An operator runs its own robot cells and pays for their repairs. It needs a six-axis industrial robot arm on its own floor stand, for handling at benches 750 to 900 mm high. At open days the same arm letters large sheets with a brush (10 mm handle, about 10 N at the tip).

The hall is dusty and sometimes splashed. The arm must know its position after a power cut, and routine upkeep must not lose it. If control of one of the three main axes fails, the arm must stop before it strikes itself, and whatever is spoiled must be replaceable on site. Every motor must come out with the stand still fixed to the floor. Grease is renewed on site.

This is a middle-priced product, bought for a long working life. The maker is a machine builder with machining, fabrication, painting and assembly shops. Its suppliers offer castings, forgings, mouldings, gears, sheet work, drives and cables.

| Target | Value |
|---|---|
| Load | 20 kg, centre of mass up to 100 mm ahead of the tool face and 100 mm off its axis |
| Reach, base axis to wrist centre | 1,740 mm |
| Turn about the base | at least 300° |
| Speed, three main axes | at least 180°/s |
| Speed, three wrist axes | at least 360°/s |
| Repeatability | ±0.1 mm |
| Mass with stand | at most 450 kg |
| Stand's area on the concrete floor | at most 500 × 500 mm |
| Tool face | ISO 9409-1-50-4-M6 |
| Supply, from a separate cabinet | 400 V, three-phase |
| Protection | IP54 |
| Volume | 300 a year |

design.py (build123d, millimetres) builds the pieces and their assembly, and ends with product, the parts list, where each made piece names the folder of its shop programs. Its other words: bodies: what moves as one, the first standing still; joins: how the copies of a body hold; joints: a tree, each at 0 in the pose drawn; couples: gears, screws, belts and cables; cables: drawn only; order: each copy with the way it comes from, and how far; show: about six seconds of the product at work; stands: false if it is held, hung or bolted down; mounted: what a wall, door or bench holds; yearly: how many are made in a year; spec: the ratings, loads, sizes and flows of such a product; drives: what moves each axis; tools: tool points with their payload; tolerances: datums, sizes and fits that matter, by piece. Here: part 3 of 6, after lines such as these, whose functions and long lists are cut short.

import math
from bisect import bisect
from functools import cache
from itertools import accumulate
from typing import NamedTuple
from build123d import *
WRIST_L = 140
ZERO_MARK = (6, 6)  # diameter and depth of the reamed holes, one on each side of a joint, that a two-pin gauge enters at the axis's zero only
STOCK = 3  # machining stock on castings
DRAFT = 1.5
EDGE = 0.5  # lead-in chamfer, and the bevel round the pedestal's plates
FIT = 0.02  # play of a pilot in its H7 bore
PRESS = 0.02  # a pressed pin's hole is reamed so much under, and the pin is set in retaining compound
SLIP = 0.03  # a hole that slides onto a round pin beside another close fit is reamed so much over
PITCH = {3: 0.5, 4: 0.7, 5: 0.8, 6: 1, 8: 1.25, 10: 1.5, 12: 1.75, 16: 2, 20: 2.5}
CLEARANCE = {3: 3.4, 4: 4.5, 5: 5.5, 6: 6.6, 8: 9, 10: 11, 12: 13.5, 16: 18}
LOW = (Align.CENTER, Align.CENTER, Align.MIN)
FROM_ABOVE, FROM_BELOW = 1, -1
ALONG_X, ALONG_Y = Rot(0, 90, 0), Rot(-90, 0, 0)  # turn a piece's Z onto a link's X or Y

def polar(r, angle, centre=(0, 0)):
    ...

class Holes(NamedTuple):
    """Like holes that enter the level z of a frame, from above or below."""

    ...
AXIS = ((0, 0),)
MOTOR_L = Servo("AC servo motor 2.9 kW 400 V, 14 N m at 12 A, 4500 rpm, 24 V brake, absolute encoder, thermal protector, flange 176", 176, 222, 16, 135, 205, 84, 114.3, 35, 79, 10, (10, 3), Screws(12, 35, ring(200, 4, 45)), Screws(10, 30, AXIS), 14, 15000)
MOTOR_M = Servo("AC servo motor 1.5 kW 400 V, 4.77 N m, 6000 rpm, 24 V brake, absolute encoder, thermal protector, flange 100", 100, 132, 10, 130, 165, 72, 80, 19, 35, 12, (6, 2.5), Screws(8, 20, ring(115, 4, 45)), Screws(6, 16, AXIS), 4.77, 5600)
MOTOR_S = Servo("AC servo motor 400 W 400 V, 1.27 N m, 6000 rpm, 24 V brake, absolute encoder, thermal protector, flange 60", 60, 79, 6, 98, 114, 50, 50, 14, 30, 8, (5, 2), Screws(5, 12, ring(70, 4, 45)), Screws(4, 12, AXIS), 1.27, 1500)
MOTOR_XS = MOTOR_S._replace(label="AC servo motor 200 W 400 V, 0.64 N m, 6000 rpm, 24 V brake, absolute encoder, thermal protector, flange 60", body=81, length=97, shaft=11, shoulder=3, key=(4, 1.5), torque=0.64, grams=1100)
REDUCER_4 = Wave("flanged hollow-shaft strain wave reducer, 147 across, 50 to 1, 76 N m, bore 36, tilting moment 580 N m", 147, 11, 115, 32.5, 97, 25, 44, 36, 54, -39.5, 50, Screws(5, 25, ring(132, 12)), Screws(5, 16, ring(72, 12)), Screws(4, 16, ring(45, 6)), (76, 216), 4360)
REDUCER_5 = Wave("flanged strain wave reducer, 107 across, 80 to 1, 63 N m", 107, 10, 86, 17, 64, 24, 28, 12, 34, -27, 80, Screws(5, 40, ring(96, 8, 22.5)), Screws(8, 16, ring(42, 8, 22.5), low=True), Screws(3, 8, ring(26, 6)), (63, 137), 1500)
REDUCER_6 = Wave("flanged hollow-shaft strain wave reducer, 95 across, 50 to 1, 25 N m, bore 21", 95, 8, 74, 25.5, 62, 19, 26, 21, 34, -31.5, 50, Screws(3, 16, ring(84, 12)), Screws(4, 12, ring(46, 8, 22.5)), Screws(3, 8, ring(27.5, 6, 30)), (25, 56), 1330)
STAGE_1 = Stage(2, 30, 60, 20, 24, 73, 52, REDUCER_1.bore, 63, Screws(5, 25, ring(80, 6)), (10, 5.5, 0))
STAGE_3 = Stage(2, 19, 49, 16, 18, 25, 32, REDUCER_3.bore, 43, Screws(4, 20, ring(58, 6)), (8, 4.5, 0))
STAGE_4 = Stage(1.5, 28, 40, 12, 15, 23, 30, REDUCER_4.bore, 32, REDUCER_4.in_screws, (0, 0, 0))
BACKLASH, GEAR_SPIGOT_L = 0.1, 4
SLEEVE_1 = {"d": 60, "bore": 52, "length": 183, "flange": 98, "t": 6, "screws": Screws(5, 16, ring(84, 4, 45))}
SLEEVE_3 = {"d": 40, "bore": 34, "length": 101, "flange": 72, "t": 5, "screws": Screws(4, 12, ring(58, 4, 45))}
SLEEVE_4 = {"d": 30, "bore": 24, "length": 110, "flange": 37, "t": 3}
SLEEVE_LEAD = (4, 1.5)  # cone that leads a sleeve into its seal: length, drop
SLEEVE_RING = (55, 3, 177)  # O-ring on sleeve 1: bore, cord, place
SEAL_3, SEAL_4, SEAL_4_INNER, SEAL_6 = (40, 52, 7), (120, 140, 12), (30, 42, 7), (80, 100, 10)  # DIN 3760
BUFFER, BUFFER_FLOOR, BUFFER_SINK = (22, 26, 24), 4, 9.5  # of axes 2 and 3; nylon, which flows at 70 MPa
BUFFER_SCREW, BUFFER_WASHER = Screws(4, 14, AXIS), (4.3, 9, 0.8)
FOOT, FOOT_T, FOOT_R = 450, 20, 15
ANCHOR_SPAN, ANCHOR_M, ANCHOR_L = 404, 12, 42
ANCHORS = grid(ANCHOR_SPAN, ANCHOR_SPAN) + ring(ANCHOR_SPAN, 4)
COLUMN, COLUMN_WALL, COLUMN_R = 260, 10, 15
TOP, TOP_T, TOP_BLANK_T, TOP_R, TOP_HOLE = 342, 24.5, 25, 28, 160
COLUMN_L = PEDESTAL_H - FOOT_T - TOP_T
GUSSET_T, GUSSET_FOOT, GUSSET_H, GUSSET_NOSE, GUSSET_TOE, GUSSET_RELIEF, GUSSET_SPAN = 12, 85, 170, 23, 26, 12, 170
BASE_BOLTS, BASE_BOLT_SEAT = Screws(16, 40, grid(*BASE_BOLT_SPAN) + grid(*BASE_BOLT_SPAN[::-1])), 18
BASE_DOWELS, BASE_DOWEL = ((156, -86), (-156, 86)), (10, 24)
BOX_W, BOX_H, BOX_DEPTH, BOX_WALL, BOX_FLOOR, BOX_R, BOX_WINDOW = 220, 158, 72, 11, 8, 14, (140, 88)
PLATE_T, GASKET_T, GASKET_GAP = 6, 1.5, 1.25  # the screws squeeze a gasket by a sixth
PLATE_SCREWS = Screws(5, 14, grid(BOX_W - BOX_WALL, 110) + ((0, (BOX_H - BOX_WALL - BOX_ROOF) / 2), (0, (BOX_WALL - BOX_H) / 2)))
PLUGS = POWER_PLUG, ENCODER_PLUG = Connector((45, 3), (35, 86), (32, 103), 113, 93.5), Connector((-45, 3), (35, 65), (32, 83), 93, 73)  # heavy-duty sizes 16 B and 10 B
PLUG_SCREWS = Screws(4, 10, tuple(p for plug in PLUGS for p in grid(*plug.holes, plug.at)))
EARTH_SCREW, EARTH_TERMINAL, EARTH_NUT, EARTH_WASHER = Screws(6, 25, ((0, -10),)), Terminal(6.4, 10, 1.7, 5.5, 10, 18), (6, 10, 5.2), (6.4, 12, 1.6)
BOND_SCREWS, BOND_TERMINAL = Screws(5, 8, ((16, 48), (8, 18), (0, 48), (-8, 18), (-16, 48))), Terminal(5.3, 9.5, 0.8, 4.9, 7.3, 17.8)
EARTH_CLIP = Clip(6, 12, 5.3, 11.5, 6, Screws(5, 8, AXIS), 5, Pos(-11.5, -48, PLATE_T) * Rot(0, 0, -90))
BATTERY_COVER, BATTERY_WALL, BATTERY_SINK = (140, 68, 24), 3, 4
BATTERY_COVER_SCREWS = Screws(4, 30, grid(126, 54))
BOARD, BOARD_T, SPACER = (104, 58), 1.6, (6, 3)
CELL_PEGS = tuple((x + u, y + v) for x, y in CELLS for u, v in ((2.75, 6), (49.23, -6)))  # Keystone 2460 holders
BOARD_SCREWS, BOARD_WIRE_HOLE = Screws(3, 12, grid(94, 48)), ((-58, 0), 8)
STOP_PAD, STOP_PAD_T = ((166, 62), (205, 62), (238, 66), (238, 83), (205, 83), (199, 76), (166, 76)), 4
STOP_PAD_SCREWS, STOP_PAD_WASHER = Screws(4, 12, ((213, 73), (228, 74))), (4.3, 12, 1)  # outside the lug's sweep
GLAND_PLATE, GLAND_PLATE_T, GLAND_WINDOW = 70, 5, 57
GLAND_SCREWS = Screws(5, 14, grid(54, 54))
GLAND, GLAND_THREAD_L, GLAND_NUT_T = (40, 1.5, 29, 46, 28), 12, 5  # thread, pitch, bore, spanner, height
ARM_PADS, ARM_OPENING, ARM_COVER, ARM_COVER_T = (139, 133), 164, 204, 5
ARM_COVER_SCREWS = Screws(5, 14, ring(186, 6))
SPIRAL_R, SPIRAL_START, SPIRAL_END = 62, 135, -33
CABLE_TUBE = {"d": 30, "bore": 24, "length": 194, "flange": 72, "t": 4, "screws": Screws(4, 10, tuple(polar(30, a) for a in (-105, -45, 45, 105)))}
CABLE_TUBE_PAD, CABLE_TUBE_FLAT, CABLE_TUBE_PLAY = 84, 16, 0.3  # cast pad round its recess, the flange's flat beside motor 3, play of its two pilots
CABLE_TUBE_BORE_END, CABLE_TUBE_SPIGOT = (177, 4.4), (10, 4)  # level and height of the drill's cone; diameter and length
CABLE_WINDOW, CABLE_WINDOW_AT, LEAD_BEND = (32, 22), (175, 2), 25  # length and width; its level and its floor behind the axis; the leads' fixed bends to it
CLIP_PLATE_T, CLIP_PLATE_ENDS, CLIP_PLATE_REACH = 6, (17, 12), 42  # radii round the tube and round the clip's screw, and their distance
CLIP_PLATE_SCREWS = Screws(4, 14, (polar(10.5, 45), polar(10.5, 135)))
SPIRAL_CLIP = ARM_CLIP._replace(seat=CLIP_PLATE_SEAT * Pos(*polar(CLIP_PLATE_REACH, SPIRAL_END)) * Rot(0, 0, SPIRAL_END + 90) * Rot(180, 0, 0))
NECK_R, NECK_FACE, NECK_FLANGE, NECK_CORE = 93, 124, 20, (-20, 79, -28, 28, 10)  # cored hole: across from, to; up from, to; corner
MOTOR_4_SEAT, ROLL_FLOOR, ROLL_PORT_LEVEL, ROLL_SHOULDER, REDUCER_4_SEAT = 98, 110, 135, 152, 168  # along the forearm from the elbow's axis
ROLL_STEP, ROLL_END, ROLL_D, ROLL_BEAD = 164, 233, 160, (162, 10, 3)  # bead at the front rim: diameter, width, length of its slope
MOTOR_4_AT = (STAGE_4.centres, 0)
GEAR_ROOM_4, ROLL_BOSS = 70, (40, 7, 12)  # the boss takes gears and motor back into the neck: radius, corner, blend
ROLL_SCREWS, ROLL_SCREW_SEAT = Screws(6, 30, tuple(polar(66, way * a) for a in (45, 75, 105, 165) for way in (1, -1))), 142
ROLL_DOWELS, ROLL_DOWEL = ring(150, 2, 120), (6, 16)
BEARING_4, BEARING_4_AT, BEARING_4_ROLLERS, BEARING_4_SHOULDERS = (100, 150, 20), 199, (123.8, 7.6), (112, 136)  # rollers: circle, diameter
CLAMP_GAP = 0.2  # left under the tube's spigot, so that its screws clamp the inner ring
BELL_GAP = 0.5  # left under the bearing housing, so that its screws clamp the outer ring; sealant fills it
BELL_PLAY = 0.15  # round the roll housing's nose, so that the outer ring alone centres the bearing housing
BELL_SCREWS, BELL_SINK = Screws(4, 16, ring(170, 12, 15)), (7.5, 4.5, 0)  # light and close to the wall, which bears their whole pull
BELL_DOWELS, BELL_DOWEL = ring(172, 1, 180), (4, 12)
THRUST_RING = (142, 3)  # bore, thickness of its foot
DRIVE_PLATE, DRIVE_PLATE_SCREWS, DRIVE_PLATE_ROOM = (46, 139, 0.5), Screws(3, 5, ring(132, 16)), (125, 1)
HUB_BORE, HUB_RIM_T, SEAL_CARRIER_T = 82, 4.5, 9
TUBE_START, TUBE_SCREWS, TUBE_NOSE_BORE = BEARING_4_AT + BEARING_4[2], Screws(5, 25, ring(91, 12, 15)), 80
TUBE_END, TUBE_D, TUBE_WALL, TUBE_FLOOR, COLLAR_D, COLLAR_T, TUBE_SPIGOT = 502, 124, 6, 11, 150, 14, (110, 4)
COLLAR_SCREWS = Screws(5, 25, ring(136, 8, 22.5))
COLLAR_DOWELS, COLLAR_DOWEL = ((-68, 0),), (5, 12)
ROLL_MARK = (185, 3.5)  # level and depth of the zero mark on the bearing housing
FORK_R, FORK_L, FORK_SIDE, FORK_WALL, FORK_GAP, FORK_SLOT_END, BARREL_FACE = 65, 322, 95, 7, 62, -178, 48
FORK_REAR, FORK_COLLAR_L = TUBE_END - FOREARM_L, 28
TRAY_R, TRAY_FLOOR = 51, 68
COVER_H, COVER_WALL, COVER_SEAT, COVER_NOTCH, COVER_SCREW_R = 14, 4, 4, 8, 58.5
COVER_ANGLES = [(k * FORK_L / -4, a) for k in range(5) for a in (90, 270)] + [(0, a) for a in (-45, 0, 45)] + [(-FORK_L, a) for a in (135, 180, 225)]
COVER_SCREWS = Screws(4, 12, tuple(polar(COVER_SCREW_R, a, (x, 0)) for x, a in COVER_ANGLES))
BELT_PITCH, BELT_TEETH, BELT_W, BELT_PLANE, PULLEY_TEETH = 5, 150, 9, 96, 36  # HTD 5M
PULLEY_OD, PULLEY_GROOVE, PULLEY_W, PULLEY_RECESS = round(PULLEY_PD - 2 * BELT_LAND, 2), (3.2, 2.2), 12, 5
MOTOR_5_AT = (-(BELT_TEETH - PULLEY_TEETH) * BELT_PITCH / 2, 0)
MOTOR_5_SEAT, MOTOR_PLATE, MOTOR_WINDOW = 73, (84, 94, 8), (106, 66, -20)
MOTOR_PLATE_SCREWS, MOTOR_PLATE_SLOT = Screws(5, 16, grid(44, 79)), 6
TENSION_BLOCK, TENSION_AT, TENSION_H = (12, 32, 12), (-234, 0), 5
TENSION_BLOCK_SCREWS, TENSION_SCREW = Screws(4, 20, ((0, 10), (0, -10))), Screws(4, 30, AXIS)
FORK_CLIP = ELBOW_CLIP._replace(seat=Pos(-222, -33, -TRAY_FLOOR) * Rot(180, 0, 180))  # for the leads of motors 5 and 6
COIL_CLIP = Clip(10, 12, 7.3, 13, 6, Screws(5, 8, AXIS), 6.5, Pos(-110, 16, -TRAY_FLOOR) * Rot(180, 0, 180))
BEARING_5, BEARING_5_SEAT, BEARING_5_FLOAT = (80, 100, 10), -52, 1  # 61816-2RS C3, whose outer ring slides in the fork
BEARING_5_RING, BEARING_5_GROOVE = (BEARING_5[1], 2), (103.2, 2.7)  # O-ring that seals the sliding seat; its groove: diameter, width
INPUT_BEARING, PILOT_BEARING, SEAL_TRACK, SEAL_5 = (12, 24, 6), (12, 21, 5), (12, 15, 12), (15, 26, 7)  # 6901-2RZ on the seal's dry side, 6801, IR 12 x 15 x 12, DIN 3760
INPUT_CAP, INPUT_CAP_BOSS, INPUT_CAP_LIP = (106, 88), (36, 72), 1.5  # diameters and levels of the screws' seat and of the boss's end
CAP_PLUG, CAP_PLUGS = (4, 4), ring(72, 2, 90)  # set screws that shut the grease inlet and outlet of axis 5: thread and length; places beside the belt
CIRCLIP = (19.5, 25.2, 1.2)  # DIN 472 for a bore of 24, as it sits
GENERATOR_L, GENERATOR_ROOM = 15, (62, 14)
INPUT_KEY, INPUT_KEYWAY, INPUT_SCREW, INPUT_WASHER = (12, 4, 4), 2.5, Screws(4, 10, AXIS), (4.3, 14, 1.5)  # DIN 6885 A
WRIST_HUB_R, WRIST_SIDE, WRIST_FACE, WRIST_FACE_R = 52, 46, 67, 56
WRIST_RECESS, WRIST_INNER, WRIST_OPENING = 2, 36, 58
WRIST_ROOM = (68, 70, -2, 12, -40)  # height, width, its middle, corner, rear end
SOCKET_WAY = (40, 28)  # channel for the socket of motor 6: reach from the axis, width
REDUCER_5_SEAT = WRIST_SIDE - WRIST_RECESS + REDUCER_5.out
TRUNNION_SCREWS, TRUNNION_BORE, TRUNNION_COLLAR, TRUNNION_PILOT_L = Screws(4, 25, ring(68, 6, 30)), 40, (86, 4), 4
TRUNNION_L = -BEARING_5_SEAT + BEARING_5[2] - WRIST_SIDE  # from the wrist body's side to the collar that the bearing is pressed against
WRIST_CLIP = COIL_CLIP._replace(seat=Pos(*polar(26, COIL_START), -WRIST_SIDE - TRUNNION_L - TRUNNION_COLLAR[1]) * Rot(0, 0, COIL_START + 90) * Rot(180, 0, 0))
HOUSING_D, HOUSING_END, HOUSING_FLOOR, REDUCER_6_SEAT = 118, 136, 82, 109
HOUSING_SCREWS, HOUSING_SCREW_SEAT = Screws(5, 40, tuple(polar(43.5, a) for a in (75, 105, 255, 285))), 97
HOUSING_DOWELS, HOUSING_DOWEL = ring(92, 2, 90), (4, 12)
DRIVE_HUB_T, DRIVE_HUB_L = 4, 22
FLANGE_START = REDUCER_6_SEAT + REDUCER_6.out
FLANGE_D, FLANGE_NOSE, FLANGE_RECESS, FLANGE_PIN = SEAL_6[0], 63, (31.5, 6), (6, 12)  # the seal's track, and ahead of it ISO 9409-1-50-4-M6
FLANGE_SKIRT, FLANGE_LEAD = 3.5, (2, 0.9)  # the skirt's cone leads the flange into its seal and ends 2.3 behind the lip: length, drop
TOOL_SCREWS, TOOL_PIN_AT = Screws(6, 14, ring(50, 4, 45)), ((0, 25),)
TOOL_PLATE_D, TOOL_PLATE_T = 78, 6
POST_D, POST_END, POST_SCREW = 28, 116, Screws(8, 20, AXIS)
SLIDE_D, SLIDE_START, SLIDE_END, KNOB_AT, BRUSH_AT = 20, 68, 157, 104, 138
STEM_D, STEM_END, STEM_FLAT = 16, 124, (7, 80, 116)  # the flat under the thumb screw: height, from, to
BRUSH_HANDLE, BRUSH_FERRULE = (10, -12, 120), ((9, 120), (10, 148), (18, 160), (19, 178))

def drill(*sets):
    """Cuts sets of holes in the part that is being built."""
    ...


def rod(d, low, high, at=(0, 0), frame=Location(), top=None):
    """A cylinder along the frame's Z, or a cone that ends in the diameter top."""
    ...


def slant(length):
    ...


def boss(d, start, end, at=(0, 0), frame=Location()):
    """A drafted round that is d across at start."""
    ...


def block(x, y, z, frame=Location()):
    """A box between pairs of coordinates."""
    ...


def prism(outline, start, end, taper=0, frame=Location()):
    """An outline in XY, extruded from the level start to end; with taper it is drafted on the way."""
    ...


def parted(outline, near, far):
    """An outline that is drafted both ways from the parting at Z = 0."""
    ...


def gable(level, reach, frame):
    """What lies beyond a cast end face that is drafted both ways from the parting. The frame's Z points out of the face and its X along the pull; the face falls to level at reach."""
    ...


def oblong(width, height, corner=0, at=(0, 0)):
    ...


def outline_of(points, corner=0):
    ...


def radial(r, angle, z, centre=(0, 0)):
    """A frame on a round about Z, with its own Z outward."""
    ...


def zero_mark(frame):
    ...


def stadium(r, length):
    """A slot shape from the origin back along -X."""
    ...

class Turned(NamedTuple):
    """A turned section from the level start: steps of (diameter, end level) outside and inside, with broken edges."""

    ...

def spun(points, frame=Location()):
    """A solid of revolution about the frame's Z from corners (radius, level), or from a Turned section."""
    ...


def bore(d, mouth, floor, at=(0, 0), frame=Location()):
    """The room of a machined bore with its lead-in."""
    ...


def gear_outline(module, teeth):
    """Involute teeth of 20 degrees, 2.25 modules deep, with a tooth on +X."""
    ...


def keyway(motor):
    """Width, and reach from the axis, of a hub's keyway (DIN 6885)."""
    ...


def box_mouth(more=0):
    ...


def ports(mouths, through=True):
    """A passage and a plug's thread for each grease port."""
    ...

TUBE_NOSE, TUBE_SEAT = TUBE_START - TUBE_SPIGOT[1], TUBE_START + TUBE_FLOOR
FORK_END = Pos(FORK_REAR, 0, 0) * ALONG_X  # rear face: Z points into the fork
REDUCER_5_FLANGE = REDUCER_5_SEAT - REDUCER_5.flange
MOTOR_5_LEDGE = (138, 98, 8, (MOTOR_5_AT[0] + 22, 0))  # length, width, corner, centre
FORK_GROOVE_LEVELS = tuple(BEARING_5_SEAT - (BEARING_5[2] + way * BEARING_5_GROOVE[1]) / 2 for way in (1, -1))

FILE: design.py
FORK_HOLES = {
    "far cover": COVER_SCREWS.tapped(FORK_SIDE, FROM_ABOVE, 10),
    "near cover": COVER_SCREWS.tapped(-FORK_SIDE, FROM_BELOW, 10),
    "reducer": REDUCER_5.case_screws.tapped(REDUCER_5_FLANGE, FROM_ABOVE, REDUCER_5_FLANGE - BARREL_FACE, through=True),
    "motor plate": MOTOR_PLATE_SCREWS.about(MOTOR_5_AT).tapped(MOTOR_5_SEAT, FROM_ABOVE, MOTOR_5_SEAT - FORK_GAP + 2, through=True),
    "tension block": TENSION_BLOCK_SCREWS.about(TENSION_AT).tapped(MOTOR_5_SEAT, FROM_ABOVE, MOTOR_5_SEAT - FORK_GAP + 2, through=True),
    "collar": COLLAR_SCREWS.tapped(0, FROM_BELOW, 13, frame=FORK_END),
    "clip": FORK_CLIP.tapped(TRAY_FLOOR - FORK_GAP + 1, through=True),
    "coil clip": COIL_CLIP.tapped(TRAY_FLOOR - FORK_GAP + 1, through=True),
    "dowel": Holes(COLLAR_DOWELS, 0, FROM_BELOW, COLLAR_DOWEL[0] - PRESS, COLLAR_DOWEL[1] / 2, reamed=True, frame=FORK_END),
    "zero mark": zero_mark(radial(FORK_R - 1.5, 90, -(BARREL_FACE + FORK_GAP) / 2)),
}


@cache
def fork_outside():
    side = FORK_SIDE + STOCK
    with BuildPart() as part:
        add(parted(stadium(FORK_R + 1, FORK_L), -side, side))
        add(spun(((0, -10), (COLLAR_D / 2, -10), (COLLAR_D / 2, FORK_COLLAR_L), (FORK_R - 6, FORK_COLLAR_L + 24), (0, FORK_COLLAR_L + 24)), FORK_END))
        add(gable(2, COLLAR_D / 2, FORK_END * Rot(180, 0, 0)), mode=Mode.SUBTRACT)
        add([prism(stadium(TRAY_R + 0.5, FORK_L), way * (side + 1), way * TRAY_FLOOR, DRAFT) for way in (1, -1)], mode=Mode.SUBTRACT)
        length, width, corner, centre = MOTOR_5_LEDGE
        add(prism(oblong(length - 3, width - 3, corner, centre), TRAY_FLOOR - 1, MOTOR_5_SEAT + 2, DRAFT))
    return part.part


@cache
def fork_room():
    """The motor's room behind the slot, with its two windows and the way to the tube."""
    with BuildPart() as room:
        add(prism(stadium(FORK_R - FORK_WALL, FORK_L), -FORK_GAP + 1, FORK_GAP - 1))
        split(bisect_by=Plane.YZ.offset(FORK_SLOT_END - FORK_WALL), keep=Keep.BOTTOM)
        fillet(room.edges(), 5)
        add(rod(TUBE_SPIGOT[0] - 10, -15, FORK_COLLAR_L + 40, frame=FORK_END))
        add(prism(oblong(*MOTOR_WINDOW[:2], 8, (MOTOR_5_AT[0] + MOTOR_WINDOW[2], 0)), -TRAY_FLOOR - 8, TRAY_FLOOR + 8))
    return room.part


@cache
def fork_slot():
    """The gap between the ears, and the two bores through their barrels."""
    with BuildPart() as slot:
        add(prism(oblong(400, 2 * FORK_GAP, 10, (FORK_SLOT_END + 200, 0)), -FORK_R - 10, FORK_R + 10, frame=ALONG_Y))
        split(bisect_by=Plane.YZ.offset(FORK_R + 10), keep=Keep.BOTTOM)
        add([rod(2 * FORK_R - 3, way * BARREL_FACE, way * (FORK_GAP + 1)) for way in (1, -1)], mode=Mode.SUBTRACT)
        add(rod(REDUCER_5.body - 2 * STOCK, 0, TRAY_FLOOR + 8))
        add(rod(BEARING_5[1] - 12, 0, -TRAY_FLOOR - 8))
    return slot.part


def make_wrist_fork():
    with BuildPart() as part:
        add(fork_outside())
        add([fork_room(), fork_slot()], mode=Mode.SUBTRACT)
        split(bisect_by=Plane.XY.offset(FORK_SIDE), keep=Keep.BOTTOM)
        split(bisect_by=Plane.XY.offset(-FORK_SIDE), keep=Keep.TOP)
        split(bisect_by=Plane(FORK_END), keep=Keep.TOP)
        add(bore(TUBE_SPIGOT[0], 0, TUBE_SPIGOT[1] + 1, frame=FORK_END), mode=Mode.SUBTRACT)
        add(prism(oblong(*MOTOR_5_LEDGE), MOTOR_5_SEAT, MOTOR_5_SEAT + 5), mode=Mode.SUBTRACT)
        add(rod(REDUCER_5.od + 1, REDUCER_5_FLANGE, FORK_SIDE + 1), mode=Mode.SUBTRACT)
        add(bore(REDUCER_5.body, REDUCER_5_FLANGE, BARREL_FACE - 1), mode=Mode.SUBTRACT)
        add(rod(BEARING_5[1] + 4, -FORK_SIDE - 1, BEARING_5_SEAT - BEARING_5[2] - 2), mode=Mode.SUBTRACT)
        add(bore(BEARING_5[1], BEARING_5_SEAT - BEARING_5[2] - 2, BEARING_5_SEAT + BEARING_5_FLOAT), mode=Mode.SUBTRACT)
        add(rod(BEARING_5_GROOVE[0], *FORK_GROOVE_LEVELS), mode=Mode.SUBTRACT)
        add(rod(BEARING_5[1] - 6, BEARING_5_SEAT - 1, 1 - BARREL_FACE), mode=Mode.SUBTRACT)
        drill(*FORK_HOLES.values())
    return part.part


COVER_R = FORK_R + 1 - slant(FORK_SIDE)
COVER_HOLES = {"screws": COVER_SCREWS.clear(COVER_SEAT, FROM_ABOVE, COVER_SEAT)}


@cache
def cover_outside():
    with BuildPart() as part:
        add(prism(stadium(COVER_R, FORK_L), -2, COVER_H, DRAFT))
        fillet(part.edges().group_by(Axis.Z)[-1], 4)
    return part.part


@cache
def cover_room():
    with BuildPart() as room:
        add(prism(stadium(TRAY_R, FORK_L), -3, COVER_H - COVER_WALL, DRAFT))
        fillet(room.edges().group_by(Axis.Z)[-1], 2)
    return room.part


def make_wrist_cover():
    with BuildPart() as part:
        add(cover_outside())
        add(cover_room(), mode=Mode.SUBTRACT)
        split(bisect_by=Plane.XY, keep=Keep.TOP)
        with BuildSketch(Plane.XY.offset(COVER_SEAT)):  # notches for the screws' heads
            with Locations(*(Location((*polar(COVER_SCREW_R + 5, a, (x, 0)), 0), a) for x, a in COVER_ANGLES)):
                SlotCenterToCenter(10, COVER_NOTCH)
        extrude(amount=COVER_H, mode=Mode.SUBTRACT)
        drill(*COVER_HOLES.values())
    return part.part


WRIST_HOLES = {
    "reducer": REDUCER_5.out_screws.clear(WRIST_SIDE - WRIST_RECESS, FROM_ABOVE, WRIST_SIDE - WRIST_RECESS - WRIST_INNER),
    "trunnion": TRUNNION_SCREWS.tapped(-WRIST_SIDE, FROM_BELOW, 12),
    "housing": HOUSING_SCREWS.tapped(WRIST_FACE, FROM_ABOVE, 12, frame=ALONG_X),
    "dowels": Holes(HOUSING_DOWELS, WRIST_FACE, FROM_ABOVE, HOUSING_DOWEL[0] - PRESS, HOUSING_DOWEL[1] / 2, reamed=True, frame=ALONG_X),
    "zero mark": zero_mark(radial(WRIST_HUB_R, 90, 7 - WRIST_SIDE)),
}


@cache
def wrist_outside():
    side = WRIST_SIDE + STOCK
    with BuildPart() as part:
        add(spun(((0, -10), (WRIST_HUB_R - 2, -10), (WRIST_FACE_R, WRIST_FACE + 5), (0, WRIST_FACE + 5)), ALONG_X))
        add(gable(WRIST_FACE + 2, WRIST_FACE_R, ALONG_X), mode=Mode.SUBTRACT)
        add(block((-100, 100), (-100, 100), (-side, side)), mode=Mode.INTERSECT)
        add([boss(2 * WRIST_HUB_R + 2, 0, end) for end in (side, -side)])
    return part.part


@cache
def wrist_room():
    height, width, middle, corner, rear = WRIST_ROOM
    with BuildPart() as room:
        add(prism(oblong(width, height, corner, (-middle, 0)), rear, WRIST_FACE + 10, frame=ALONG_X))
        chamfer(room.faces().sort_by(Axis.X)[0].edges(), 8)
        add(rod(WRIST_OPENING - 2 * STOCK, 0, -WRIST_SIDE - 10))
        add(prism(oblong(*SOCKET_WAY, 3, (SOCKET_WAY[0] / 2, 0)), 0, WRIST_FACE + 10, frame=ALONG_X))
    return room.part


def make_wrist_body():
    with BuildPart() as part:
        add(wrist_outside())
        add(wrist_room(), mode=Mode.SUBTRACT)
        add(block((-100, WRIST_FACE), (-100, 100), (-WRIST_SIDE, WRIST_SIDE)), mode=Mode.INTERSECT)
        add(bore(REDUCER_5.output, WRIST_SIDE, WRIST_SIDE - WRIST_RECESS), mode=Mode.SUBTRACT)
        add(bore(WRIST_OPENING, -WRIST_SIDE, -WRIST_INNER + 1), mode=Mode.SUBTRACT)
        add(rod(WRIST_OPENING - 2, 0, WRIST_INNER), mode=Mode.SUBTRACT)  # seat of the screws' heads
        drill(*WRIST_HOLES.values())
    return part.part


# ================================================================ pedestal and plates
FOOT_HOLES = {"anchors": Holes(ANCHORS, FOOT_T, FROM_ABOVE, ANCHOR_M + 2, FOOT_T, through=True)}
TOP_HOLES = {
    "bolts": BASE_BOLTS.tapped(TOP_T, FROM_ABOVE, TOP_T, through=True),
    "dowels": Holes(BASE_DOWELS, TOP_T, FROM_ABOVE, BASE_DOWEL[0] - PRESS, BASE_DOWEL[1] / 2, reamed=True),
}

GUSSET = ((GUSSET_RELIEF, 0), (GUSSET_FOOT, 0), (GUSSET_FOOT, GUSSET_TOE), (GUSSET_NOSE, GUSSET_H), (0, GUSSET_H), (0, GUSSET_RELIEF))


def make_foot_plate():
    with BuildPart() as part:
        with BuildSketch():
            RectangleRounded(FOOT, FOOT, FOOT_R)
        extrude(amount=FOOT_T)
        chamfer(part.edges().filter_by(Plane.XY), EDGE)
        drill(*FOOT_HOLES.values())
    return part.part


def make_column():
    with BuildPart() as part:
        with BuildSketch():
            RectangleRounded(COLUMN, COLUMN, COLUMN_R)
            RectangleRounded(COLUMN - 2 * COLUMN_WALL, COLUMN - 2 * COLUMN_WALL, COLUMN_R - COLUMN_WALL, mode=Mode.SUBTRACT)
        extrude(amount=COLUMN_L)
    return part.part


def make_top_plate():
    with BuildPart() as part:
        with BuildSketch():
            RectangleRounded(TOP, TOP, TOP_R)
            Circle(TOP_HOLE / 2, mode=Mode.SUBTRACT)
        extrude(amount=TOP_T)
        chamfer([edge for face in part.faces().filter_by(Plane.XY) for edge in face.outer_wire().edges()], EDGE)
        drill(*TOP_HOLES.values())
    return part.part


def make_gusset():
    with BuildPart() as part:
        with BuildSketch():
            Polygon(*GUSSET, align=None)
        extrude(amount=GUSSET_T)
    return part.part


CONNECTOR_PLATE_HOLES = {
    "box": PLATE_SCREWS.clear(PLATE_T, FROM_ABOVE, PLATE_T),
    "plugs": PLUG_SCREWS.tapped(PLATE_T, FROM_ABOVE, PLATE_T, through=True),
    "earth": EARTH_SCREW.tapped(PLATE_T, FROM_ABOVE, PLATE_T, through=True),
    "bonding": BOND_SCREWS.tapped(PLATE_T, FROM_ABOVE, PLATE_T, through=True),
    "clip": EARTH_CLIP.tapped(PLATE_T, through=True),
}


def make_connector_plate():
    with BuildPart() as part:
        with BuildSketch():
            RectangleRounded(BOX_W + 2, BOX_H + 2, BOX_R)
            add([oblong(*plug.cutout, 2, plug.at) for plug in PLUGS], mode=Mode.SUBTRACT)
        extrude(amount=PLATE_T)
        drill(*CONNECTOR_PLATE_HOLES.values())
    return part.part


def make_box_gasket():
    with BuildPart() as part:
        with BuildSketch():
            RectangleRounded(BOX_W, BOX_H, BOX_R)
            add(box_mouth(), mode=Mode.SUBTRACT)
        extrude(amount=GASKET_T)
        drill(PLATE_SCREWS.clear(GASKET_T, FROM_ABOVE, GASKET_T))
    return part.part


def gland_hole(t):
    return Holes(AXIS, t, FROM_ABOVE, GLAND[0] + 0.5, t, through=True)


def make_gland_plate():
    with BuildPart() as part:
        with BuildSketch():
            RectangleRounded(GLAND_PLATE, GLAND_PLATE, 5)
        extrude(amount=GLAND_PLATE_T)
        drill(GLAND_SCREWS.clear(GLAND_PLATE_T, FROM_ABOVE, GLAND_PLATE_T), gland_hole(GLAND_PLATE_T))
    return part.part


def make_arm_cover():
    with BuildPart() as part:
        Cylinder(ARM_COVER / 2, ARM_COVER_T, align=LOW)
        drill(ARM_COVER_SCREWS.clear(ARM_COVER_T, FROM_ABOVE, ARM_COVER_T))
    return part.part


def make_shoulder_cover():
    with BuildPart() as part:
        add(make_arm_cover())
        drill(gland_hole(ARM_COVER_T))
    return part.part


def battery_room():
    with BuildSketch() as room:
        RectangleRounded(*(size - 2 * BATTERY_WALL for size in BATTERY_COVER[:2]), 7 - BATTERY_WALL)
        with Locations(*BATTERY_COVER_SCREWS.points):
            RectangleRounded(11, 11, 4, mode=Mode.SUBTRACT)
    return room.face()


def make_battery_cover():
    width, depth, height = BATTERY_COVER
    with BuildPart() as part:
        with BuildSketch():
            RectangleRounded(width, depth, 7)
        extrude(amount=height)
        fillet(part.edges().group_by(Axis.Z)[-1], 1.5)
        extrude(battery_room(), amount=height - BATTERY_WALL, dir=(0, 0, 1), mode=Mode.SUBTRACT)
        drill(BATTERY_COVER_SCREWS.clear(height, FROM_ABOVE, height, sink=(8, BATTERY_SINK, 0)))
    return part.part


def make_battery_gasket():
    with BuildPart() as part:
        with BuildSketch():
            RectangleRounded(*BATTERY_COVER[:2], 7)
            add(battery_room(), mode=Mode.SUBTRACT)
        extrude(amount=GASKET_T)
        drill(BATTERY_COVER_SCREWS.clear(GASKET_T, FROM_ABOVE, GASKET_T))
    return part.part


def make_battery_board():
    with BuildPart() as part:
        with BuildSketch():
            Rectangle(*BOARD)
            with Locations(*BOARD_SCREWS.points):
                Circle(1.6, mode=Mode.SUBTRACT)
            with Locations(*CELL_PEGS):
                Circle(1.32, mode=Mode.SUBTRACT)
        extrude(amount=BOARD_T)
    return part.part


STOP_PAD_HOLES = {"screws": STOP_PAD_SCREWS.clear(STOP_PAD_T, FROM_ABOVE, STOP_PAD_T)}
BUFFER_HOLES = {"screw": BUFFER_SCREW.clear(BUFFER[2], FROM_ABOVE, BUFFER[2], sink=(BUFFER_SINK, BUFFER[2] - BUFFER_FLOOR, 0))}


def make_stop_pad():
    with BuildPart() as part:
        extrude(outline_of(STOP_PAD, 4), amount=STOP_PAD_T)
        drill(*STOP_PAD_HOLES.values())
    return part.part


def make_buffer():
    with BuildPart() as part:
        Box(*BUFFER, align=LOW)
        drill(*BUFFER_HOLES.values())
    return part.part


MOTOR_PLATE_HOLES = {"motor": MOTOR_S.screws.tapped(MOTOR_PLATE[2], FROM_ABOVE, MOTOR_PLATE[2], through=True)}


def make_motor_plate():
    length, width, t = MOTOR_PLATE
    with BuildPart() as part:
        with BuildSketch():
            RectangleRounded(length, width, 6)
            Circle(MOTOR_S.pilot / 2, mode=Mode.SUBTRACT)
            with Locations(*MOTOR_PLATE_SCREWS.points):
                SlotCenterToCenter(MOTOR_PLATE_SLOT, 6, mode=Mode.SUBTRACT)
        extrude(amount=t)
        drill(*MOTOR_PLATE_HOLES.values())
    return part.part


TENSION_AXIS = Pos(0, 0, TENSION_H) * ALONG_X
TENSION_HOLES = {
    "screws": TENSION_BLOCK_SCREWS.clear(TENSION_BLOCK[2], FROM_ABOVE, TENSION_BLOCK[2]),
    "tension": TENSION_SCREW.tapped(TENSION_BLOCK[0] / 2, FROM_ABOVE, TENSION_BLOCK[0], through=True, frame=TENSION_AXIS),
}


def make_tension_block():
    with BuildPart() as part:
        Box(*TENSION_BLOCK, align=LOW)
        drill(*TENSION_HOLES.values())
    return part.part


# ================================================================ gears, sleeves and other turned pieces
def wheel_section(stage):
    """The face z = 0 lies on the reducer's input, the spigot in its bore."""
    return Turned(-GEAR_SPIGOT_L, ((stage.spigot - FIT, 0), (stage.module * (stage.wheel + 2), stage.face)), ((stage.bore, stage.face),))


def wheel_holes(stage):
    return stage.screws.clear(stage.face, FROM_ABOVE, stage.face, sink=stage.sink)


def gear_wheel(stage):
    with BuildPart() as part:
        add(spun(wheel_section(stage)))
        add(prism(gear_outline(stage.module, stage.wheel), -GEAR_SPIGOT_L, stage.face), mode=Mode.INTERSECT)
        drill(wheel_holes(stage))
    return part.part


def pinion_section(stage, motor):
    """The face z = 0 lies on the shoulder of the motor's shaft."""
    return Turned(0, ((stage.pinion_hub, stage.pinion_l - stage.pinion_face), (stage.module * (stage.pinion + 2), stage.pinion_l)), ((motor.shaft, stage.pinion_l),))


def pinion(stage, motor):
    width, reach = keyway(motor)
    with BuildPart() as part:
        add(spun(pinion_section(stage, motor)))
        add(prism(gear_outline(stage.module, stage.pinion), 0, stage.pinion_l), mode=Mode.INTERSECT)
        add(block((0, reach), (-width / 2, width / 2), (0, stage.pinion_l)), mode=Mode.SUBTRACT)
    return part.part


def make_centre_gear_1():
    return gear_wheel(STAGE_1)


def make_centre_gear_3():
    return gear_wheel(STAGE_3)


def make_centre_gear_4():
    return gear_wheel(STAGE_4)


def make_pinion_1():
    return pinion(STAGE_1, MOTOR_L)


def make_pinion_3():
    return pinion(STAGE_3, MOTOR_M)


def make_pinion_4():
    return pinion(STAGE_4, MOTOR_S)


def sleeve_section(size):
    """The flange seats on z = 0, the tube runs up."""
    return Turned(-size["t"], ((size["flange"], 0), (size["d"] - 0.05, size["length"])), ((size["bore"], size["length"]),))


def sleeve_holes(size):
    return size["screws"].clear(-size["t"], FROM_BELOW, size["t"])


SLEEVE_GROOVE = (SLEEVE_RING[0], SLEEVE_RING[2] - 2, SLEEVE_RING[2] + 2)  # root diameter, from, to
SLEEVE_3_SECTION = sleeve_section(SLEEVE_3)._replace(lead=(-1, *SLEEVE_LEAD))
SLEEVE_4_SECTION = Turned(-SLEEVE_4["t"], ((SLEEVE_4["flange"], 0), (SLEEVE_4["d"] + 0.09, ROLL_FLOOR - MOTOR_4_SEAT), (SLEEVE_4["d"] - 0.05, SLEEVE_4["length"])), ((SLEEVE_4["bore"], SLEEVE_4["length"]),), lead=(-1, *SLEEVE_LEAD))


def make_sleeve_1():
    root, start, end = SLEEVE_GROOVE
    with BuildPart() as part:
        add(spun(sleeve_section(SLEEVE_1)))
        add(spun(((root / 2, start), (root, start), (root, end), (root / 2, end))), mode=Mode.SUBTRACT)
        drill(sleeve_holes(SLEEVE_1))
    return part.part


def make_sleeve_3():
    with BuildPart() as part:
        add(spun(SLEEVE_3_SECTION))
        drill(sleeve_holes(SLEEVE_3))
    return part.part


def make_sleeve_4():
    with BuildPart() as part:
        add(spun(SLEEVE_4_SECTION))
    return part.part


CABLE_TUBE_TOP = CABLE_TUBE["length"] + CABLE_TUBE_SPIGOT[1]
CABLE_TUBE_SECTION = Turned(-CABLE_TUBE["t"], ((CABLE_TUBE["flange"], 0), (CABLE_TUBE["d"], CABLE_TUBE["length"]), (CABLE_TUBE_SPIGOT[0], CABLE_TUBE_TOP)),
                            ((CABLE_TUBE["bore"], CABLE_TUBE_BORE_END[0]), (0, CABLE_TUBE_TOP)), edge=2 * EDGE)
CABLE_WINDOW_FLOOR = Pos(0, CABLE_WINDOW_AT[1], CABLE_WINDOW_AT[0]) * Rot(90, 0, 90)  # X along the tube, Z out
CABLE_TUBE_HOLES = {"flange": sleeve_holes(CABLE_TUBE), "plate": CLIP_PLATE_SCREWS.tapped(CABLE_TUBE["length"], FROM_ABOVE, 9.5)}
CLIP_PLATE_HOLES = {
    "tube": CLIP_PLATE_SCREWS.clear(0, FROM_BELOW, CLIP_PLATE_T),
    "clip": SPIRAL_CLIP.screw.about(polar(CLIP_PLATE_REACH, SPIRAL_END)).tapped(0, FROM_BELOW, CLIP_PLATE_T, through=True),
}


def cable_window():
    with BuildSketch() as sketch:
        SlotOverall(*CABLE_WINDOW)
    return sketch.face()


def make_cable_tube():
    (end, cone), wide = CABLE_TUBE_BORE_END, CABLE_TUBE["flange"]
    with BuildPart() as part:
        add(spun(CABLE_TUBE_SECTION))
        add(rod(CABLE_TUBE["bore"], end, end + cone, top=0), mode=Mode.SUBTRACT)
        add(block((-wide, -CABLE_TUBE_FLAT), (-wide, wide), (-CABLE_TUBE["t"], 0)), mode=Mode.SUBTRACT)
        add(prism(cable_window(), 0, CABLE_TUBE["d"], frame=CABLE_WINDOW_FLOOR), mode=Mode.SUBTRACT)
        drill(*CABLE_TUBE_HOLES.values())
    return part.part


def make_clip_plate():
    hub, tip = CLIP_PLATE_ENDS
    with BuildPart() as part:
        with BuildSketch() as sketch:
            Circle(hub)
            with Locations(polar(CLIP_PLATE_REACH / 2, SPIRAL_END)):
                SlotCenterToCenter(CLIP_PLATE_REACH, 2 * tip, rotation=SPIRAL_END)
            fillet(sketch.vertices().filter_by(lambda v: math.hypot(v.X, v.Y) < hub + 1), CLIP_PLATE_T)
            Circle((CABLE_TUBE_SPIGOT[0] + CABLE_TUBE_PLAY) / 2, mode=Mode.SUBTRACT)
        extrude(amount=CLIP_PLATE_T)
        drill(*CLIP_PLATE_HOLES.values())
    return part.part


ROLL_SECTION = Turned(MOTOR_4_SEAT, ((2 * NECK_R, ROLL_SHOULDER), (BEARING_4[1] - BELL_PLAY, REDUCER_4_SEAT)),
                      ((SLEEVE_4["d"], ROLL_FLOOR), (GEAR_ROOM_4, REDUCER_4_SEAT - REDUCER_4.depth - 2), (REDUCER_4.body, REDUCER_4_SEAT)))
PINION_4_POCKET = (MOTOR_S.pilot, REDUCER_4_SEAT - REDUCER_4.depth + 0.5)  # diameter, end level
ROLL_HOLES = {
    "reducer": REDUCER_4.case_screws.tapped(REDUCER_4_SEAT, FROM_ABOVE, 13),
    "neck": ROLL_SCREWS.clear(REDUCER_4_SEAT, FROM_ABOVE, REDUCER_4_SEAT - NECK_FACE, sink=(11, REDUCER_4_SEAT - ROLL_SCREW_SEAT, 0)),
    "motor": MOTOR_S.screws.about(MOTOR_4_AT).tapped(MOTOR_4_SEAT, FROM_BELOW, 7.5),
    "dowels": Holes(ROLL_DOWELS, NECK_FACE, FROM_BELOW, ROLL_DOWEL[0], ROLL_DOWEL[1] / 2 + 1, reamed=True),
    "bell": BELL_SCREWS.tapped(ROLL_SHOULDER, FROM_ABOVE, 11),
    "bell dowel": Holes(BELL_DOWELS, ROLL_SHOULDER, FROM_ABOVE, BELL_DOWEL[0] - PRESS, BELL_DOWEL[1] / 2, reamed=True),
}
ROLL_PORTS = [(radial(NECK_R, a, ROLL_PORT_LEVEL), NECK_R - REDUCER_4.body / 2 + 6) for a in (90, 270)]


def roll_boss():
    """A round for the gear, and a pad for the motor."""
    (r, corner, blend), reach = ROLL_BOSS, MOTOR_4_AT[0] + MOTOR_S.side / 2
    with BuildSketch() as sketch:
        Circle(r)
        add(oblong(reach, MOTOR_S.side, corner, (reach / 2, 0)))
        fillet(sketch.vertices().group_by(Axis.X)[0], blend)
    return sketch.face()


def make_roll_housing():
    with BuildPart() as part:
        add(spun(ROLL_SECTION))
        with BuildSketch(Plane.XY.offset(MOTOR_4_SEAT)):
            Circle(NECK_R + 1)
            add(roll_boss(), mode=Mode.SUBTRACT)
        extrude(amount=NECK_FACE - MOTOR_4_SEAT, mode=Mode.SUBTRACT)
        add(bore(PINION_4_POCKET[0], MOTOR_4_SEAT, PINION_4_POCKET[1], MOTOR_4_AT), mode=Mode.SUBTRACT)
        drill(*ROLL_HOLES.values(), *ports(ROLL_PORTS, through=False))
    return part.part


# The bearing housing is a bell that draws the outer ring onto the thrust ring; the tube's screws clamp the inner ring on the hub.
BELL_SECTION = Turned(ROLL_SHOULDER + BELL_GAP, ((2 * NECK_R, ROLL_STEP), (ROLL_BEAD[0], ROLL_END)), ((BEARING_4[1], TUBE_START), (BEARING_4_SHOULDERS[1], ROLL_END - SEAL_4[2]), (SEAL_4[1], ROLL_END)), 0.8)
BELL_WAIST = ((ROLL_BEAD[0] / 2, ROLL_END - ROLL_BEAD[1]), (ROLL_D / 2, ROLL_END - sum(ROLL_BEAD[1:])), (ROLL_D / 2, ROLL_STEP), (ROLL_BEAD[0] / 2 + 1, ROLL_STEP))
BELL_HOLES = {
    "screws": BELL_SCREWS.clear(ROLL_STEP, FROM_ABOVE, ROLL_STEP - BELL_SECTION.start, sink=BELL_SINK),
    "dowel": Holes(BELL_DOWELS, BELL_SECTION.start, FROM_BELOW, BELL_DOWEL[0] + SLIP, BELL_DOWEL[1] / 2 + 1, reamed=True),
    "zero mark": Holes(AXIS, 0, FROM_ABOVE, ZERO_MARK[0], ROLL_MARK[1], frame=radial(ROLL_D / 2, 0, ROLL_MARK[0])),
}
THRUST_RING_AT, DRIVE_PLATE_AT = REDUCER_4_SEAT + REDUCER_4.flange, REDUCER_4_SEAT + REDUCER_4.out
THRUST_SECTION = Turned(THRUST_RING_AT, ((BEARING_4[1] - 0.3, BEARING_4_AT),), ((REDUCER_4.body, THRUST_RING_AT + THRUST_RING[1]), (THRUST_RING[0], BEARING_4_AT)), 0.3)
THRUST_HOLES = {"screws": REDUCER_4.case_screws.clear(THRUST_RING_AT, FROM_BELOW, THRUST_RING[1])}
HUB_AT = DRIVE_PLATE_AT + DRIVE_PLATE[2]
HUB_END = TUBE_NOSE - CLAMP_GAP
HUB_SECTION = Turned(HUB_AT, ((DRIVE_PLATE[1], HUB_AT + HUB_RIM_T), (BEARING_4_SHOULDERS[0], BEARING_4_AT), (BEARING_4[0] + 0.01, HUB_END)), ((DRIVE_PLATE_ROOM[0], HUB_AT + DRIVE_PLATE_ROOM[1]), (HUB_BORE, HUB_END)), 0.3)
HUB_HOLES = {"plate": DRIVE_PLATE_SCREWS.tapped(HUB_AT, FROM_BELOW, HUB_RIM_T, through=True), "tube": TUBE_SCREWS.tapped(HUB_END, FROM_ABOVE, 12)}
SEAL_CARRIER_SECTION = Turned(HUB_AT, ((HUB_BORE - 0.15, HUB_AT + SEAL_CARRIER_T),), ((SEAL_4_INNER[1], HUB_AT + SEAL_4_INNER[2]), (SLEEVE_4["d"] + 4, HUB_AT + SEAL_CARRIER_T)))
SEAL_CARRIER_HOLES = {"screws": REDUCER_4.out_screws.clear(HUB_AT + SEAL_CARRIER_T, FROM_ABOVE, SEAL_CARRIER_T)}


def make_bearing_housing():
    with BuildPart() as part:
        add(spun(BELL_SECTION))
        add(spun(BELL_WAIST), mode=Mode.SUBTRACT)
        drill(*BELL_HOLES.values())
    return part.part


def make_thrust_ring():
    with BuildPart() as part:
        add(spun(THRUST_SECTION))
        drill(*THRUST_HOLES.values())
    return part.part


def make_forearm_hub():
    with BuildPart() as part:
        add(spun(HUB_SECTION))
        drill(*HUB_HOLES.values())
    return part.part


def make_drive_plate():
    inside, outside, t = DRIVE_PLATE
    with BuildPart() as part:
        with BuildSketch():
            Circle(outside / 2)
            Circle(inside / 2, mode=Mode.SUBTRACT)
        extrude(amount=t)
        drill(DRIVE_PLATE_SCREWS.clear(t, FROM_ABOVE, t), REDUCER_4.out_screws.clear(t, FROM_ABOVE, t))
    return part.part


def make_seal_carrier():
    with BuildPart() as part:
        add(spun(SEAL_CARRIER_SECTION))
        drill(*SEAL_CARRIER_HOLES.values())
    return part.part


PULLEY_SECTION = Turned(-PULLEY_RECESS, ((PULLEY_OD, PULLEY_W - PULLEY_RECESS),), ((REDUCER_5.hub, 0), (12, PULLEY_W - PULLEY_RECESS)), 0.3)
PULLEY_HOLES = {"input": REDUCER_5.in_screws.clear(PULLEY_W - PULLEY_RECESS, FROM_ABOVE, PULLEY_W - PULLEY_RECESS, sink=(6, 3, 0))}


def pulley_grooves(low, high):
    """Round-bottomed HTD 5M grooves; the first lies on +X."""
    width, depth = PULLEY_GROOVE
    with BuildSketch() as grooves:
        with PolarLocations(PULLEY_OD / 2 - depth + width / 2 + 2, PULLEY_TEETH):
            SlotCenterToCenter(4, width)
    return [prism(face, low, high) for face in grooves.faces()]


def make_wrist_pulley():
    with BuildPart() as part:
        add(spun(PULLEY_SECTION))
        add(pulley_grooves(-PULLEY_RECESS, PULLEY_W), mode=Mode.SUBTRACT)
        drill(*PULLEY_HOLES.values())
    return part.part


# Levels in the fork of what sits on the input shaft of axis 5, from the outside in.
INPUT_BEARING_AT, SEAL_TRACK_AT, GENERATOR_AT, PILOT_BEARING_AT = (INPUT_CAP[1] - depth for depth in accumulate((INPUT_BEARING[2], SEAL_TRACK[2], GENERATOR_L, PILOT_BEARING[2])))
INPUT_FACE, INPUT_CAP_TOP, INPUT_CAP_ROOF = REDUCER_5_SEAT - REDUCER_5.hub_end, INPUT_CAP[1] + INPUT_CAP_LIP, REDUCER_5_SEAT + REDUCER_5.depth + 0.5
INPUT_CAP_SECTION = Turned(REDUCER_5_SEAT, (INPUT_CAP, (REDUCER_5.body - 2, INPUT_CAP_TOP)),
                           ((REDUCER_5.body, INPUT_CAP_BOSS[1]), (SEAL_5[1], INPUT_CAP_BOSS[1] + SEAL_5[2]), (INPUT_BEARING[1], INPUT_CAP[1]), (INPUT_BEARING[1] - 3, INPUT_CAP_TOP)), 0.3)
CIRCLIP_GROOVE = (CIRCLIP[1], INPUT_BEARING_AT - CIRCLIP[2] - 0.1, INPUT_BEARING_AT)  # diameter, from, to
INPUT_CAP_HOLES = {
    "screws": REDUCER_5.case_screws.clear(INPUT_CAP[1], FROM_ABOVE, INPUT_CAP[1] - REDUCER_5_SEAT),
    "grease": Holes(CAP_PLUGS, INPUT_CAP_TOP, FROM_ABOVE, CAP_PLUG[0], INPUT_CAP_TOP - INPUT_CAP_ROOF, PITCH[CAP_PLUG[0]], through=True),
}
INPUT_SHAFT_SECTION = Turned(PILOT_BEARING_AT + 0.5, ((REDUCER_5.bore - 0.01, INPUT_CAP[1]), (SEAL_TRACK[1], INPUT_FACE - PULLEY_RECESS), (REDUCER_5.hub - FIT, INPUT_FACE)), edge=0.3)
INPUT_SHAFT_HOLES = {
    "pulley": REDUCER_5.in_screws.tapped(INPUT_FACE, FROM_ABOVE, PULLEY_RECESS, through=True),
    "end": INPUT_SCREW.tapped(INPUT_SHAFT_SECTION.start, FROM_BELOW, 9),
}
KEY_SEAT = radial(REDUCER_5.bore / 2 - INPUT_KEYWAY, 0, GENERATOR_AT + GENERATOR_L / 2)


def make_input_cap():
    with BuildPart() as part:
        add(spun(INPUT_CAP_SECTION))
        add(spun(Turned(INPUT_CAP_BOSS[1] - 1, ((REDUCER_5.body, INPUT_CAP_ROOF),), ((INPUT_CAP_BOSS[0], INPUT_CAP_ROOF),), 0)), mode=Mode.SUBTRACT)  # room for the reducer's body
        add(rod(*CIRCLIP_GROOVE), mode=Mode.SUBTRACT)
        drill(*INPUT_CAP_HOLES.values())
    return part.part


def key_outline():
    with BuildSketch() as sketch:
        SlotOverall(*INPUT_KEY[:2])
    return sketch.face()


def make_input_shaft():
    with BuildPart() as part:
        add(spun(INPUT_SHAFT_SECTION))
        add(prism(key_outline(), 0, INPUT_KEY[2], frame=KEY_SEAT), mode=Mode.SUBTRACT)
        drill(*INPUT_SHAFT_HOLES.values())
    return part.part


TRUNNION_SEAT = Pos(0, 0, -WRIST_SIDE) * Rot(180, 0, 0)  # on the wrist body
TRUNNION_SECTION = Turned(-TRUNNION_PILOT_L, ((WRIST_OPENING - FIT, 0), (BEARING_5[0] + 0.02, TRUNNION_L), (TRUNNION_COLLAR[0], TRUNNION_L + TRUNNION_COLLAR[1])), ((TRUNNION_BORE, TRUNNION_L + TRUNNION_COLLAR[1]),))
TRUNNION_HOLES = {
    "screws": TRUNNION_SCREWS.clear(TRUNNION_L + TRUNNION_COLLAR[1], FROM_ABOVE, TRUNNION_L + TRUNNION_COLLAR[1], sink=(8, 6, 0)),
    "clip": WRIST_CLIP.screw.tapped(0, FROM_ABOVE, 8, frame=TRUNNION_SEAT.inverse() * WRIST_CLIP.seat),
}


def make_trunnion():
    with BuildPart() as part:
        add(spun(TRUNNION_SECTION))
        drill(*TRUNNION_HOLES.values())
    return part.part


HOUSING_SECTION = Turned(WRIST_FACE, ((HOUSING_D, HOUSING_END),), ((MOTOR_XS.pilot, HOUSING_FLOOR), (REDUCER_6.body, REDUCER_6_SEAT), (REDUCER_6.od + 2, HOUSING_END - SEAL_6[2]), (SEAL_6[1], HOUSING_END)), 1)
HOUSING_HOLES = {
    "reducer": REDUCER_6.case_screws.tapped(REDUCER_6_SEAT, FROM_ABOVE, 9),
    "wrist": HOUSING_SCREWS.clear(REDUCER_6_SEAT, FROM_ABOVE, REDUCER_6_SEAT - WRIST_FACE, sink=(9, REDUCER_6_SEAT - HOUSING_SCREW_SEAT, 0)),
    "motor": MOTOR_XS.screws.tapped(WRIST_FACE, FROM_BELOW, 7.5),
    "dowels": Holes(HOUSING_DOWELS, WRIST_FACE, FROM_BELOW, HOUSING_DOWEL[0], HOUSING_DOWEL[1] / 2 + 1, reamed=True),
    "zero mark": zero_mark(radial(HOUSING_D / 2, 90, REDUCER_6_SEAT + 8)),  # its mate is the tool flange's pin hole
}
HOUSING_PORTS = [(radial(HOUSING_D / 2 - 1, a, HOUSING_FLOOR + 1), (HOUSING_D - REDUCER_6.body) / 2 + 2) for a in (0, 180)]  # into the gap behind the reducer


def make_flange_housing():
    with BuildPart() as part:
        add(spun(HOUSING_SECTION))
        drill(*HOUSING_HOLES.values(), *ports(HOUSING_PORTS, through=False))
    return part.part


DRIVE_HUB_SECTION = Turned(-DRIVE_HUB_T, ((REDUCER_6.hub, 0), (REDUCER_6.bore - FIT, DRIVE_HUB_L - DRIVE_HUB_T)), ((MOTOR_XS.shaft, DRIVE_HUB_L - DRIVE_HUB_T),), 0.3)
DRIVE_HUB_HOLES = {"input": REDUCER_6.in_screws.clear(-DRIVE_HUB_T, FROM_BELOW, DRIVE_HUB_T)}

def make_drive_hub():
    width, reach = keyway(MOTOR_XS)
    with BuildPart() as part:
        add(spun(DRIVE_HUB_SECTION))
        add(block((0, reach), (-width / 2, width / 2), (-DRIVE_HUB_T, DRIVE_HUB_L)), mode=Mode.SUBTRACT)
        drill(*DRIVE_HUB_HOLES.values())
    return part.part


FLANGE_T = WRIST_L - FLANGE_START
FLANGE_SECTION = Turned(-FLANGE_SKIRT, ((FLANGE_D - 0.05, HOUSING_END - FLANGE_START), (FLANGE_NOSE, FLANGE_T)), ((REDUCER_6.output, 0), (0, FLANGE_T - FLANGE_RECESS[1]), (FLANGE_RECESS[0], FLANGE_T)), lead=(1, *FLANGE_LEAD))
FLANGE_HOLES = {
    "reducer": REDUCER_6.out_screws.clear(FLANGE_T, FROM_ABOVE, FLANGE_T, sink=(7.5, 5, 0)),
    "tool": TOOL_SCREWS.tapped(FLANGE_T, FROM_ABOVE, FLANGE_T, through=True),
    "pin": Holes(TOOL_PIN_AT, FLANGE_T, FROM_ABOVE, FLANGE_PIN[0], FLANGE_PIN[1] / 2, reamed=True),
}


def make_tool_flange():
    with BuildPart() as part:
        add(spun(FLANGE_SECTION))
        drill(*FLANGE_HOLES.values())
    return part.part


TOOL_PLATE_SECTION = Turned(1 - FLANGE_RECESS[1], ((FLANGE_RECESS[0] - FIT, 0), (TOOL_PLATE_D, TOOL_PLATE_T)), ((15, 3.5), (CLEARANCE[8], TOOL_PLATE_T)), 0.3)
TOOL_PLATE_HOLES = {
    "flange": TOOL_SCREWS.clear(TOOL_PLATE_T, FROM_ABOVE, TOOL_PLATE_T),
    "pin": Holes(TOOL_PIN_AT, TOOL_PLATE_T, FROM_ABOVE, FLANGE_PIN[0] - PRESS, TOOL_PLATE_T, through=True, reamed=True),
}
POST_SECTION = Turned(TOOL_PLATE_T, ((POST_D, POST_END),), ((0, SLIDE_START + POST_END - STEM_END), (STEM_D, POST_END)))
KNOB_AXIS, BRUSH_AXIS = Pos(POST_D / 2, 0, KNOB_AT) * ALONG_X, Pos(0, 0, BRUSH_AT) * ALONG_Y
POST_HOLES = {"screw": POST_SCREW.tapped(TOOL_PLATE_T, FROM_BELOW, 20), "knob": Holes(AXIS, 0, FROM_ABOVE, 6, (POST_D - STEM_D) / 2 + 1, 1, through=True, frame=KNOB_AXIS)}
SLIDE_SECTION = Turned(SLIDE_START, ((STEM_D - 0.08, STEM_END), (SLIDE_D, SLIDE_END)))
SLIDE_HOLES = {
    "brush": Holes(AXIS, SLIDE_D / 2, FROM_ABOVE, BRUSH_HANDLE[0] + 0.1, SLIDE_D, through=True, frame=BRUSH_AXIS),
    "set screw": Holes(AXIS, SLIDE_END, FROM_ABOVE, 6, SLIDE_END - BRUSH_AT - 3, 1, through=True),
}


def make_tool_plate():
    with BuildPart() as part:
        add(spun(TOOL_PLATE_SECTION))
        drill(*TOOL_PLATE_HOLES.values())
    return part.part


def make_brush_post():
    with BuildPart() as part:
        add(spun(POST_SECTION))
        drill(*POST_HOLES.values())
    return part.part
